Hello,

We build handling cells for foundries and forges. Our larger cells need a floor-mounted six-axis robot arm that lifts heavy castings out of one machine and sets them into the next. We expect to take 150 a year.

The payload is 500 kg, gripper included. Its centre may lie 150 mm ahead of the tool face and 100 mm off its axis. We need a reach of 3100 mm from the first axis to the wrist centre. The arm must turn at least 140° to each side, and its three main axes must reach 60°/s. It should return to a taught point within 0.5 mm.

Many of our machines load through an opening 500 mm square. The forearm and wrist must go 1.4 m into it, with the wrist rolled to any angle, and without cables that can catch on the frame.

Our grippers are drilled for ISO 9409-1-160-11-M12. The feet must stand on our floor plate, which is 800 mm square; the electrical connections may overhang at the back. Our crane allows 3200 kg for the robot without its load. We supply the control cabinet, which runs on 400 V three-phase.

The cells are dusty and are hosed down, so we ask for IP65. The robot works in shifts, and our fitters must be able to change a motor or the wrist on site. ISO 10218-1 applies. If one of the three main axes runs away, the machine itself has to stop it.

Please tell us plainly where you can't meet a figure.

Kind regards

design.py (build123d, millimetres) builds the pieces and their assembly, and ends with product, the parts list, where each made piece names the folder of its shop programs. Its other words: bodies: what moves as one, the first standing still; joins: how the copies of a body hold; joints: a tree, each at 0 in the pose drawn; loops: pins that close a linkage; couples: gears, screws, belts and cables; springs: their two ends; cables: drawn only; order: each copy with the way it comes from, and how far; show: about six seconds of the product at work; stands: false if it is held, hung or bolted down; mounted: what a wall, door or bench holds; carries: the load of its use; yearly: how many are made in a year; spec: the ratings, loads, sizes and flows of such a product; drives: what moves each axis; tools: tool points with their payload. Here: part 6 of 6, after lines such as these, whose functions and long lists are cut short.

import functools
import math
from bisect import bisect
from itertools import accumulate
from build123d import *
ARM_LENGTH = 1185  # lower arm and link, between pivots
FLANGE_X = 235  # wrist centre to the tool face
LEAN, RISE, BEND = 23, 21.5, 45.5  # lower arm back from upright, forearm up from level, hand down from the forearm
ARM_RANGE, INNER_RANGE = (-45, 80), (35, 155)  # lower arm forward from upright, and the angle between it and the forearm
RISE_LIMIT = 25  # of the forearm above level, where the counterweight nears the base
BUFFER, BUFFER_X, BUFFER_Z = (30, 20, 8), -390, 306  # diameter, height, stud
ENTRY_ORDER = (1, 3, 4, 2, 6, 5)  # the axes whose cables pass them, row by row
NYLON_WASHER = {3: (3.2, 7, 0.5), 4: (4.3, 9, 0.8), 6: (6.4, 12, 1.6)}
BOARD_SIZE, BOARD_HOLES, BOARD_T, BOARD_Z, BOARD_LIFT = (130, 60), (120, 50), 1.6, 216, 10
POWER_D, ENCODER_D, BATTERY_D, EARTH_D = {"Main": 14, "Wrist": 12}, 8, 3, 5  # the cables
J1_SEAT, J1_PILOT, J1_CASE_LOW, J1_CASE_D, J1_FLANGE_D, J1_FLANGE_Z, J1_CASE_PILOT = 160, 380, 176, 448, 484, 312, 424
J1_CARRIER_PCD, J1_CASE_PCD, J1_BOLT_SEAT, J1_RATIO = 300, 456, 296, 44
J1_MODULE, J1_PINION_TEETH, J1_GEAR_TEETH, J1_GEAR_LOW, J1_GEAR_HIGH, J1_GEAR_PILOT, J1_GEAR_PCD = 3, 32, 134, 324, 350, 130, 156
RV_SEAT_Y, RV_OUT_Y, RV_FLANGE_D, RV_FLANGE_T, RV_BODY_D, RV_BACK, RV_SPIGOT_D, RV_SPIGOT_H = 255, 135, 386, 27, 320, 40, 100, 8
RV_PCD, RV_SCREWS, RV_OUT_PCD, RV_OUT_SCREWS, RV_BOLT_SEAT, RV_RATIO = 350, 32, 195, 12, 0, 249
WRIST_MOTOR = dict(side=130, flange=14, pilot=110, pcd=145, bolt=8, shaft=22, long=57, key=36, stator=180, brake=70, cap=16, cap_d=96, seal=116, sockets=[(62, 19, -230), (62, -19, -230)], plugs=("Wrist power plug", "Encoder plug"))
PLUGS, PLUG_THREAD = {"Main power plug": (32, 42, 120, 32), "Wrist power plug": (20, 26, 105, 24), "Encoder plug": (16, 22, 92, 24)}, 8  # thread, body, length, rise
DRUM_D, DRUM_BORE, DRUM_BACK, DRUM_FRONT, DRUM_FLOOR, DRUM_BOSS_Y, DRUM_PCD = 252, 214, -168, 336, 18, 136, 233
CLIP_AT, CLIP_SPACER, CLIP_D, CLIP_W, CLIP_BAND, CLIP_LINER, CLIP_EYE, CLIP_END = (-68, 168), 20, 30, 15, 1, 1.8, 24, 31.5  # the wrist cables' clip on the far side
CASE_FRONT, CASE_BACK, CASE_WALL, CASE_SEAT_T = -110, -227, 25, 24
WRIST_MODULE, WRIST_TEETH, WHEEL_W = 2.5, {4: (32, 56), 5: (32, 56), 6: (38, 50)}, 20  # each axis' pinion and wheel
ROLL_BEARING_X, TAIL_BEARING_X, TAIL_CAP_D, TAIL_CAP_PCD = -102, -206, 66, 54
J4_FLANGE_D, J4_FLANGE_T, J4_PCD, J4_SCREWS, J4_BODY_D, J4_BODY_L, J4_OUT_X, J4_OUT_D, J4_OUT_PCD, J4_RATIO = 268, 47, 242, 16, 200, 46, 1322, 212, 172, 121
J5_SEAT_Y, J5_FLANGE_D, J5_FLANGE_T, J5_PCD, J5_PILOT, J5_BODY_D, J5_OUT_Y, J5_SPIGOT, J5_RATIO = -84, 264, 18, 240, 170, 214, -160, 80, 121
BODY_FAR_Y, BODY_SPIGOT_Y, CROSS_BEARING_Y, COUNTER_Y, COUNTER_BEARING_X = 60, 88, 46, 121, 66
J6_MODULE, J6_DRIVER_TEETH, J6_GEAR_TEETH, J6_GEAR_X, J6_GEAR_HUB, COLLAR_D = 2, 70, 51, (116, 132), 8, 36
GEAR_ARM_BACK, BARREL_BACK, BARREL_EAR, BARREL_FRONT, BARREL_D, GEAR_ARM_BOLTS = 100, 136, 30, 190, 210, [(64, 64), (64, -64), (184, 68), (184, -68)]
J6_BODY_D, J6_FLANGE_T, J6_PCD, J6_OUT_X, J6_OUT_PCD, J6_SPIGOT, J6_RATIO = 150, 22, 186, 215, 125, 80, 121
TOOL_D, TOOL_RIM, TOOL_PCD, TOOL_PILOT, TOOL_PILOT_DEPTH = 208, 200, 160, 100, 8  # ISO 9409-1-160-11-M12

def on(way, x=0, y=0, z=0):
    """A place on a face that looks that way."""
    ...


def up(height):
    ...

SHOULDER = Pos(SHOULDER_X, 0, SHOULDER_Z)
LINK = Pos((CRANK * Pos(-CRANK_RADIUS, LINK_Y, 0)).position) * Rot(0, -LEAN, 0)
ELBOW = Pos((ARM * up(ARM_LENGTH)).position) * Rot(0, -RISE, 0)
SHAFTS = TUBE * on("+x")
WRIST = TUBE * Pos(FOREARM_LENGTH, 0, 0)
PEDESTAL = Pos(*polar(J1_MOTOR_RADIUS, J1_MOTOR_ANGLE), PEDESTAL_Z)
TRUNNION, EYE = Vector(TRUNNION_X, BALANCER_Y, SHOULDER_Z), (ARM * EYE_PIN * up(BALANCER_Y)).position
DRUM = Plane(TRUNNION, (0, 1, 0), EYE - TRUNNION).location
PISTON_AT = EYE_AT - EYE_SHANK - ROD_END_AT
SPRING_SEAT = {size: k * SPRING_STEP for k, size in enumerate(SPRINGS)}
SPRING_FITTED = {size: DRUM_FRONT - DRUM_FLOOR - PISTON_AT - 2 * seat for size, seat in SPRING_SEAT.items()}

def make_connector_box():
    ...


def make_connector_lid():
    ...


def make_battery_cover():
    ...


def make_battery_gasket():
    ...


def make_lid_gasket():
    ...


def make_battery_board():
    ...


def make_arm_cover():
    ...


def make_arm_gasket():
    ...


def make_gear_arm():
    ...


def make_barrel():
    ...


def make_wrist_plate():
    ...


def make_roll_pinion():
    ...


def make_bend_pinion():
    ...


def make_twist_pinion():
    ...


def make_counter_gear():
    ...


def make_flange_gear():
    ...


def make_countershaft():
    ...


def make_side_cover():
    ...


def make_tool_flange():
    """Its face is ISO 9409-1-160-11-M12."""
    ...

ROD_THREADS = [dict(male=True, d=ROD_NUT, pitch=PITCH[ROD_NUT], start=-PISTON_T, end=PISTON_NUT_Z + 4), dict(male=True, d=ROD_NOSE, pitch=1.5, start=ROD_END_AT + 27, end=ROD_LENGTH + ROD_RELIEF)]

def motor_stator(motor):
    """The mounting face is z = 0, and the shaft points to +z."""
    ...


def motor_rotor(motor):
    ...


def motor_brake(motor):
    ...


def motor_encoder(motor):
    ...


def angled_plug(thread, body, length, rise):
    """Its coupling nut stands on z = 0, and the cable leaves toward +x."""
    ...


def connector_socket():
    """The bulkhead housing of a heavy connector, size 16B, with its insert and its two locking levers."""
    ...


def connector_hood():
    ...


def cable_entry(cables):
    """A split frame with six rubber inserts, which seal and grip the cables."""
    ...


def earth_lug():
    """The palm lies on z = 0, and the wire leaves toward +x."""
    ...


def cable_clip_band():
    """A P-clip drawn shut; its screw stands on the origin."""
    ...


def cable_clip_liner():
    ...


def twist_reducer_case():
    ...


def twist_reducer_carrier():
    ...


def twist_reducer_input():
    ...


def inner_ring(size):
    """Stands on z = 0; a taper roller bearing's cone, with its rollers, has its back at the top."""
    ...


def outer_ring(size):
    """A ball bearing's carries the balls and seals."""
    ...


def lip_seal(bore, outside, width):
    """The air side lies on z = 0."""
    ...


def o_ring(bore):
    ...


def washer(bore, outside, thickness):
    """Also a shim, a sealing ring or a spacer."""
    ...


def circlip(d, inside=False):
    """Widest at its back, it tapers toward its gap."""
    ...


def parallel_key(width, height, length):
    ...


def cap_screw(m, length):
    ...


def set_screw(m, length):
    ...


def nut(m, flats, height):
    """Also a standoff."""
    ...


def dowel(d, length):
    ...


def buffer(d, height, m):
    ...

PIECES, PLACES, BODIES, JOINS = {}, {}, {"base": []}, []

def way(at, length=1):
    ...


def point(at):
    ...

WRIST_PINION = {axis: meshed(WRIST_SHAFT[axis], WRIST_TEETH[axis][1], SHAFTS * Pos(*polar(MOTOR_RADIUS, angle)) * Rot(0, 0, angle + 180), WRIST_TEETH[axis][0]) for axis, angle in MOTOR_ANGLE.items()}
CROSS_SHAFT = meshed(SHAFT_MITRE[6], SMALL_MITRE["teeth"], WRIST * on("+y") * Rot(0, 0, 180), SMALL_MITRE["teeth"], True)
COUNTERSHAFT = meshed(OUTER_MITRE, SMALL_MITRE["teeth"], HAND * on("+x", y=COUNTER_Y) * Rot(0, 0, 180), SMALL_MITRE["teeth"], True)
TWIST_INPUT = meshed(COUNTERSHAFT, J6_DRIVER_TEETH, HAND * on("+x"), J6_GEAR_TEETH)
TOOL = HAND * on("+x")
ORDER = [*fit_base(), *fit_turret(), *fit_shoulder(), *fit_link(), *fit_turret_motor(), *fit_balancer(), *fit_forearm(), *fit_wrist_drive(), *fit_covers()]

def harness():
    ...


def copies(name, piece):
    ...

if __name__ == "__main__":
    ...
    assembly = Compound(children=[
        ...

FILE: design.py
        *copies("Bore circlip 62", circlip(62, inside=True)),  # Bore circlip 62
        *copies("Gear arm", make_gear_arm()),  # Gear arm
        *copies("Bearing 16016 outer ring", outer_ring("16016")),  # Bearing 16016 outer ring
        *copies("Bearing 16016 inner ring", inner_ring("16016")),  # Bearing 16016 inner ring
        *copies("Shaft seal 80x125", lip_seal(80, 125, 10)),  # Shaft seal 80x125
        *copies("Countershaft", make_countershaft()),  # Countershaft
        *copies("Key 8x7x25", parallel_key(8, 7, 25)),  # Key 8x7x25
        *copies("Counter gear", make_counter_gear()),  # Counter gear
        *copies("Shaft circlip 30", circlip(30)),  # Shaft circlip 30
        *copies("Twist reducer case", twist_reducer_case()),  # Twist reducer case
        *copies("Twist reducer carrier", twist_reducer_carrier()),  # Twist reducer carrier
        *copies("Twist reducer input", twist_reducer_input()),  # Twist reducer input
        *copies("O-ring 145x3", o_ring(145)),  # O-ring 145x3
        *copies("Flange gear", make_flange_gear()),  # Flange gear
        *copies("Side cover", make_side_cover()),  # Side cover
        *copies("O-ring 87x3", o_ring(87)),  # O-ring 87x3
        *copies("Dowel 6x16", dowel(6, 16)),  # Dowel 6x16
        *copies("Barrel", make_barrel()),  # Barrel
        *copies("Cap screw M10x50", cap_screw(10, 50)),  # Cap screw M10x50
        *copies("Dowel 10x30", dowel(10, 30)),  # Dowel 10x30
        *copies("Wrist plate", make_wrist_plate()),  # Wrist plate
        *copies("O-ring 85x3", o_ring(85)),  # O-ring 85x3
        *copies("Cap screw M10x30", cap_screw(10, 30)),  # Cap screw M10x30
        *copies("Cap screw M8x30", cap_screw(8, 30)),  # Cap screw M8x30
        *copies("Tool flange", make_tool_flange()),  # Tool flange
        *copies("Cap screw M12x60", cap_screw(12, 60)),  # Cap screw M12x60
        *copies("Wrist motor stator", motor_stator(WRIST_MOTOR)),  # Wrist motor stator
        *copies("Wrist motor rotor", motor_rotor(WRIST_MOTOR)),  # Wrist motor rotor
        *copies("Wrist motor brake", motor_brake(WRIST_MOTOR)),  # Wrist motor brake
        *copies("Wrist motor encoder", motor_encoder(WRIST_MOTOR)),  # Wrist motor encoder
        *copies("Roll pinion", make_roll_pinion()),  # Roll pinion
        *copies("Set screw M6x10", set_screw(6, 10)),  # Set screw M6x10
        *copies("O-ring 116x3", o_ring(116)),  # O-ring 116x3
        *copies("Wrist power plug", angled_plug(*PLUGS["Wrist power plug"])),  # Wrist power plug
        *copies("Bend pinion", make_bend_pinion()),  # Bend pinion
        *copies("Twist pinion", make_twist_pinion()),  # Twist pinion
        *copies("Connector lid", make_connector_lid()),  # Connector lid
        *copies("Connector socket", connector_socket()),  # Connector socket
        *copies("Connector hood", connector_hood()),  # Connector hood
        *copies("Nylon washer M4", washer(*NYLON_WASHER[4])),  # Nylon washer M4
        *copies("Cap screw M4x12", cap_screw(4, 12)),  # Cap screw M4x12
        *copies("Nut M4", nut(4, 7, 3.2)),  # Nut M4
        *copies("Battery cover", make_battery_cover()),  # Battery cover
        *copies("Standoff M3x10", nut(3, 5.5, BOARD_LIFT)),  # Standoff M3x10
        *copies("Nylon washer M3", washer(*NYLON_WASHER[3])),  # Nylon washer M3
        *copies("Cap screw M3x8", cap_screw(3, 8)),  # Cap screw M3x8
        *copies("Battery board", make_battery_board()),  # Battery board
        *copies("Cap screw M3x6", cap_screw(3, 6)),  # Cap screw M3x6
        *copies("Connector box", make_connector_box()),  # Connector box
        *copies("Earth lug", earth_lug()),  # Earth lug
        *copies("Cap screw M8x12", cap_screw(8, 12)),  # Cap screw M8x12
        *copies("Power entry", cable_entry([POWER_D["Main" if axis < 4 else "Wrist"] for axis in ENTRY_ORDER])),  # Power entry
        *copies("Cap screw M5x14", cap_screw(5, 14)),  # Cap screw M5x14
        *copies("Encoder entry", cable_entry([ENCODER_D] * 6)),  # Encoder entry
        *copies("Clip spacer", washer(6.4, 12, CLIP_SPACER)),  # Clip spacer
        *copies("Cable clip band", cable_clip_band()),  # Cable clip band
        *copies("Cable clip liner", cable_clip_liner()),  # Cable clip liner
        *copies("Cap screw M6x35", cap_screw(6, 35)),  # Cap screw M6x35
        *copies("Arm gasket", make_arm_gasket()),  # Arm gasket
        *copies("Arm cover", make_arm_cover()),  # Arm cover
        *copies("Nylon washer M6", washer(*NYLON_WASHER[6])),  # Nylon washer M6
        *copies("Cap screw M16x40", cap_screw(16, 40)),  # Cap screw M16x40
        *copies("Stop buffer", buffer(*BUFFER)),  # Stop buffer
        *copies("Lid gasket", make_lid_gasket()),  # Lid gasket
        *copies("Battery gasket", make_battery_gasket()),  # Battery gasket
        *copies("Cap screw M4x10", cap_screw(4, 10)),  # Cap screw M4x10
    ])

BLUE, BLACK = "#3d9bf5 paint", "#24262a paint"
IRON, GEAR_STEEL, ALLOY = "ductile iron", "case-hardening steel 16MnCr5", "alloy steel 42CrMo4"
MADE = [
    (IRON, BLUE, ["Turret", "Pedestal", "Motor plate", "Lower arm", "Crank", "Link", "Elbow housing", "Lever", "Gear case", "Rear tube", "Front tube", "Wrist body", "Gear arm", "Barrel", "Wrist plate"]),
    (IRON, BLACK, ["Base", "Connector box", "Drum"]),
    ("cast iron", BLACK, ["Counterweight"]),
    ("mild steel S235", BLACK, ["Connector lid", "Battery cover", "Drum cover"]),
    ("mild steel S235", BLUE, ["Arm cover"]),
    ("mild steel S235", "zinc steel", ["Stop dog"]),
    ("acetal (POM)", "black plastic", ["Cable liner"]),
    ("steel DC01", "bright steel", ["Elbow shim", "Link shim"]),
    ("aluminium 6061-T6", BLUE, ["Side cover", "Tail cap"]),
    (GEAR_STEEL, "ground steel", ["Centre gear", "Turret pinion", "Roll pinion", "Bend pinion", "Twist pinion", "Roll wheel", "Bend wheel", "Twist wheel", "Counter gear", "Flange gear", "Bend shaft rear", "Bend shaft front", "Twist shaft rear", "Twist shaft front"]),
    ("structural steel S355", "bright steel", ["Roll shaft rear", "Roll shaft front", "Piston"]),
    (ALLOY, "bright steel", ["Cross shaft", "Countershaft", "Roll coupling", "Bend coupling", "Twist coupling", "Balancer rod", "Trunnion pin", "Eye pin", "Elbow stub", "Link stub", "Tool flange"]),
    ("steel C45", "bright steel", ["Cable sleeve", "Pinion cartridge", "Elbow cap", "Rod guide"]),
    ("spring steel", "blackened spring steel", ["Outer spring", "Middle spring", "Inner spring"]),
    ("rubber", "black rubber", ["Cheek bush", "Arm bush", "Arm gasket", "Battery gasket"]),
    ("foam", "black rubber", ["Lid gasket"]),
    ("FR4", "green plastic", ["Battery board"]),
]
PIECES.update({name: {"folder": name.lower().replace(" ", "_"), "material": material, "finish": finish} for material, finish, names in MADE for name in names})
PIECES["Balancer rod"]["threads"] = [{"male": True, "d": t["d"], "pitch": t["pitch"], "from": [0, 0, t["start"]], "to": [0, 0, t["end"]]} for t in ROD_THREADS]


def hinge(name, carrier, body, at, **more):
    return {"name": name, "type": "hinge", "on": carrier, "moves": body, "at": point(at), "axis": way(at), **more}


def couple(follower, driver, ratio, between, **more):
    return {"follows": follower, "drive": driver, "ratio": ratio, "between": between, **more}


def drive(axis, size, copy, rated, peak, speed, **more):
    return {"joint": f"J{axis}", "by": [f"{size} motor stator-{copy}", f"{size} motor rotor-{copy}"], "rated": rated, "peak": peak, "speed": speed, "brake": True, **more}


INNER = 90 - LEAN + RISE
ACROSS, WRIST_STAGE = on("+y"), {axis: -wheel / pinion for axis, (pinion, wheel) in WRIST_TEETH.items()}
product = {
    "name": "Six-axis robot, 500 kg",
    "yearly": 150,
    "pieces": PIECES,
    "bodies": BODIES,
    "joins": JOINS,
    "joints": [
        hinge("J1", "base", "turret", up(J1_FLANGE_Z), range=[-160, 160]),
        # J3 is counted from the lower arm. Buffers lie just past both ends of J2 and of J3, and one more stops the forearm at RISE_LIMIT, before the counterweight reaches the base;
        # so J3 has all its range only with the lower arm forward
        hinge("J2", "turret", "lower arm", SHOULDER * ACROSS, range=[LEAN + end for end in ARM_RANGE], after={"J3": 20}),
        hinge("J3", "lower arm", "crank", SHOULDER * ACROSS, range=[INNER - end for end in INNER_RANGE[::-1]], after={"J2": LEAN + INNER_RANGE[1] - 90 - RISE_LIMIT}),
        hinge("elbow", "lower arm", "forearm", ELBOW * ACROSS),
        hinge("link pivot", "crank", "link", LINK * ACROSS),
        hinge("J4", "forearm", "wrist", SHAFTS * up(J4_OUT_X), range=[-360, 360]),
        hinge("J5", "wrist", "hand", WRIST * ACROSS, range=[-110 - BEND, 110 - BEND]),
        hinge("J6", "hand", "flange", TOOL * up(J6_OUT_X), range=[-360, 360]),
        hinge("trunnion", "turret", "balancer", Pos(TRUNNION) * ACROSS),
        {**hinge("balancer stroke", "balancer", "balancer rod", DRUM * up(DRUM_FRONT)), "type": "slide", "range": [-41, 173]},
        hinge("J1 gear", "turret", "J1 gear", up(J1_GEAR_LOW)),
        hinge("J1 rotor", "turret", "J1 rotor", PEDESTAL),
        hinge("J2 rotor", "turret", "J2 rotor", SHOULDER * on("+y", y=RV_SEAT_Y)),
        hinge("J3 rotor", "turret", "J3 rotor", SHOULDER * on("+y", y=-RV_SEAT_Y)),
        hinge("J4 shaft", "forearm", "J4 shaft", SHAFTS),
        hinge("J5 shaft", "wrist", "J5 shaft", SHAFTS * up(J4_OUT_X)),
        hinge("J6 shaft", "forearm", "J6 shaft", SHAFTS * up(TAIL_BEARING_X)),
        *[hinge(f"J{axis} rotor", "forearm", f"J{axis} rotor", at * up(CASE_BACK)) for axis, at in WRIST_PINION.items()],
        hinge("J5 input", "wrist", "J5 input", WRIST * on("+y", y=J5_SEAT_Y)),
        hinge("cross shaft", "hand", "cross shaft", CROSS_SHAFT * up(CROSS_BEARING_Y)),
        hinge("countershaft", "hand", "countershaft", COUNTERSHAFT * up(COUNTER_BEARING_X)),
        hinge("J6 input", "hand", "J6 input", TWIST_INPUT * up(BARREL_BACK)),
    ],
    "loops": [
        {"between": ["link", "forearm"], "at": point(LINK * up(ARM_LENGTH)), "axis": way(ACROSS)},
        {"between": ["balancer rod", "lower arm"], "at": point(Pos(EYE)), "axis": way(ACROSS)},
    ],
    # The J3 reducer's case is on the turret, so its rotor turns with the sum of J2 and J3. Likewise J4 turns the J5 shaft, and J4 and J5 turn the J6 shaft.
    # The controller makes up for these; each couple names only its own axis
    "couples": [
        couple("J1 gear", "J1", -J1_RATIO, ["Turret reducer input-1", "Turret reducer carrier-1"], unit=True),
        couple("J1 rotor", "J1 gear", -J1_GEAR_TEETH / J1_PINION_TEETH, ["Turret pinion-1", "Centre gear-1"]),
        couple("J2 rotor", "J2", RV_RATIO, ["Shoulder reducer input-1", "Shoulder reducer carrier-1"], unit=True),
        couple("J3 rotor", "J3", RV_RATIO, ["Shoulder reducer input-2", "Shoulder reducer carrier-2"], unit=True),
        couple("J4 shaft", "J4", J4_RATIO, ["Roll reducer input-1", "Roll reducer carrier-1"], unit=True),
        couple("J4 rotor", "J4 shaft", WRIST_STAGE[4], ["Roll pinion-1", "Roll wheel-1"]),
        couple("J5 input", "J5", J5_RATIO, ["Bend reducer input-1", "Bend reducer carrier-1"], unit=True),
        couple("J5 shaft", "J5 input", -1, ["Large mitre gear-1", "Large mitre gear-2"]),
        couple("J5 rotor", "J5 shaft", WRIST_STAGE[5], ["Bend pinion-1", "Bend wheel-1"]),
        couple("J6 input", "J6", J6_RATIO, ["Twist reducer input-1", "Twist reducer carrier-1"], unit=True),
        couple("countershaft", "J6 input", -J6_GEAR_TEETH / J6_DRIVER_TEETH, ["Counter gear-1", "Flange gear-1"]),
        couple("cross shaft", "countershaft", 1, ["Small mitre gear-3", "Small mitre gear-4"]),
        couple("J6 shaft", "cross shaft", 1, ["Small mitre gear-1", "Small mitre gear-2"]),
        couple("J6 rotor", "J6 shaft", WRIST_STAGE[6], ["Twist pinion-1", "Twist wheel-1"]),
    ],
    "springs": [{"copy": f"{size.title()} spring-1", "from": ["balancer rod", point(DRUM * up(PISTON_AT + seat))], "to": ["balancer", point(DRUM * up(PISTON_AT + seat + SPRING_FITTED[size]))]} for size, seat in SPRING_SEAT.items()],
    # rated: the lesser of the reducer's rating and 0.8 of the motor's rated torque through the gearing; peak: 2.5 times that.
    # Of the whole moment about the shoulder the J3 reducer takes the forearm's share, by the link. Of the 13.7 kN m that stay at full lean and load, the balancer takes 6.0 and the J2 drive 7.7
    "drives": [
        drive(1, "Main", 1, 4900, 12250, 70),
        drive(2, "Main", 2, 9000, 22500, 70),
        drive(3, "Main", 3, 9000, 22500, 70, **{"with": "J2"}),
        drive(4, "Wrist", 1, 2500, 6250, 85),
        drive(5, "Wrist", 2, 2500, 6250, 85, **{"with": "J4"}),
        drive(6, "Wrist", 3, 1250, 3100, 150, **{"with": "J5"}),
    ],
    "tools": [{"on": "Tool flange-1", "at": point(TOOL * up(FLANGE_X)), "payload_kg": 500}],
    "carries": [{"on": ["Tool flange-1"], "newtons": 4900}],
    # Electrics. The cabinet, which is left out, holds the fuses, six drives, the 24 V supply and the two-channel stop circuit; its stop buttons and the fence's gate cut the drives' torque and drop the brakes.
    #   400 V three-phase from drives 1 to 3, 20 A rated and 55 A peak each: 70 A contacts, power cables 1 to 3 (4 x 4 mm2), M40 plugs for 70 A, main motors
    #   400 V three-phase from drives 4 to 6, 9 A rated and 25 A peak each: 40 A contacts, power cables 4 to 6 (4 x 2.5 mm2), M23 plugs for 30 A, wrist motors
    #   24 V, 1.3 A from each drive's brake output: a 1 mm2 pair in its power cable; the fourth core of each is the earth
    #   Modules, from the near connector on: axes 1 and 2, three of 2 x 70 A; axes 3 and 6, two of 2 x 70 A and one of 3 x 40 A; axes 4 and 5, two of 3 x 40 A; each also one of 6 x 16 A for its brakes, and the earth on its frame
    #   5 V, 0.2 A, data of each encoder, and the thermal protector of its motor: far connector, encoder cables 1 to 6, to the drives' feedback inputs
    #   3.6 V, 0.12 mA from the cell on the battery board, through a diode and 100 ohms: six leads that join the encoder cables at the far connector
    #   Earth: a 6 mm2 lead from the near connector to a screw of its own in the box, and a lug on the base for the plant's 16 mm2 bond
    # The wrist cables' loop at the shoulder rolls along the cheek's sleeve as J2 moves, and keeps its length; it is listed with the lower arm
    "cables": harness(),
    "order": ORDER,
    "show": [
        {"move": {"J1": -50, "J2": 55, "J3": -10, "J5": 21}, "seconds": 1.3},
        {"move": {"J2": 72, "J3": -8, "J5": 2, "J6": 90}, "seconds": 0.8},
        {"move": {"J2": 45, "J3": -35, "J5": 56}, "seconds": 0.9},
        {"move": {"J1": 115, "J4": 90, "J5": -100, "J6": -120}, "seconds": 2.4},
        {"move": {"J1": 0, "J2": 0, "J3": 0, "J4": 0, "J5": 0, "J6": 0}, "seconds": 1.7},
    ],
    "stands": False,
    "mounted": ["Base-1"],
    "spec": {"grams": 2800000, "volts": 400, "ip": 65, "mates": [["Tool flange-1", f"PCD {TOOL_PCD}"]]},
}
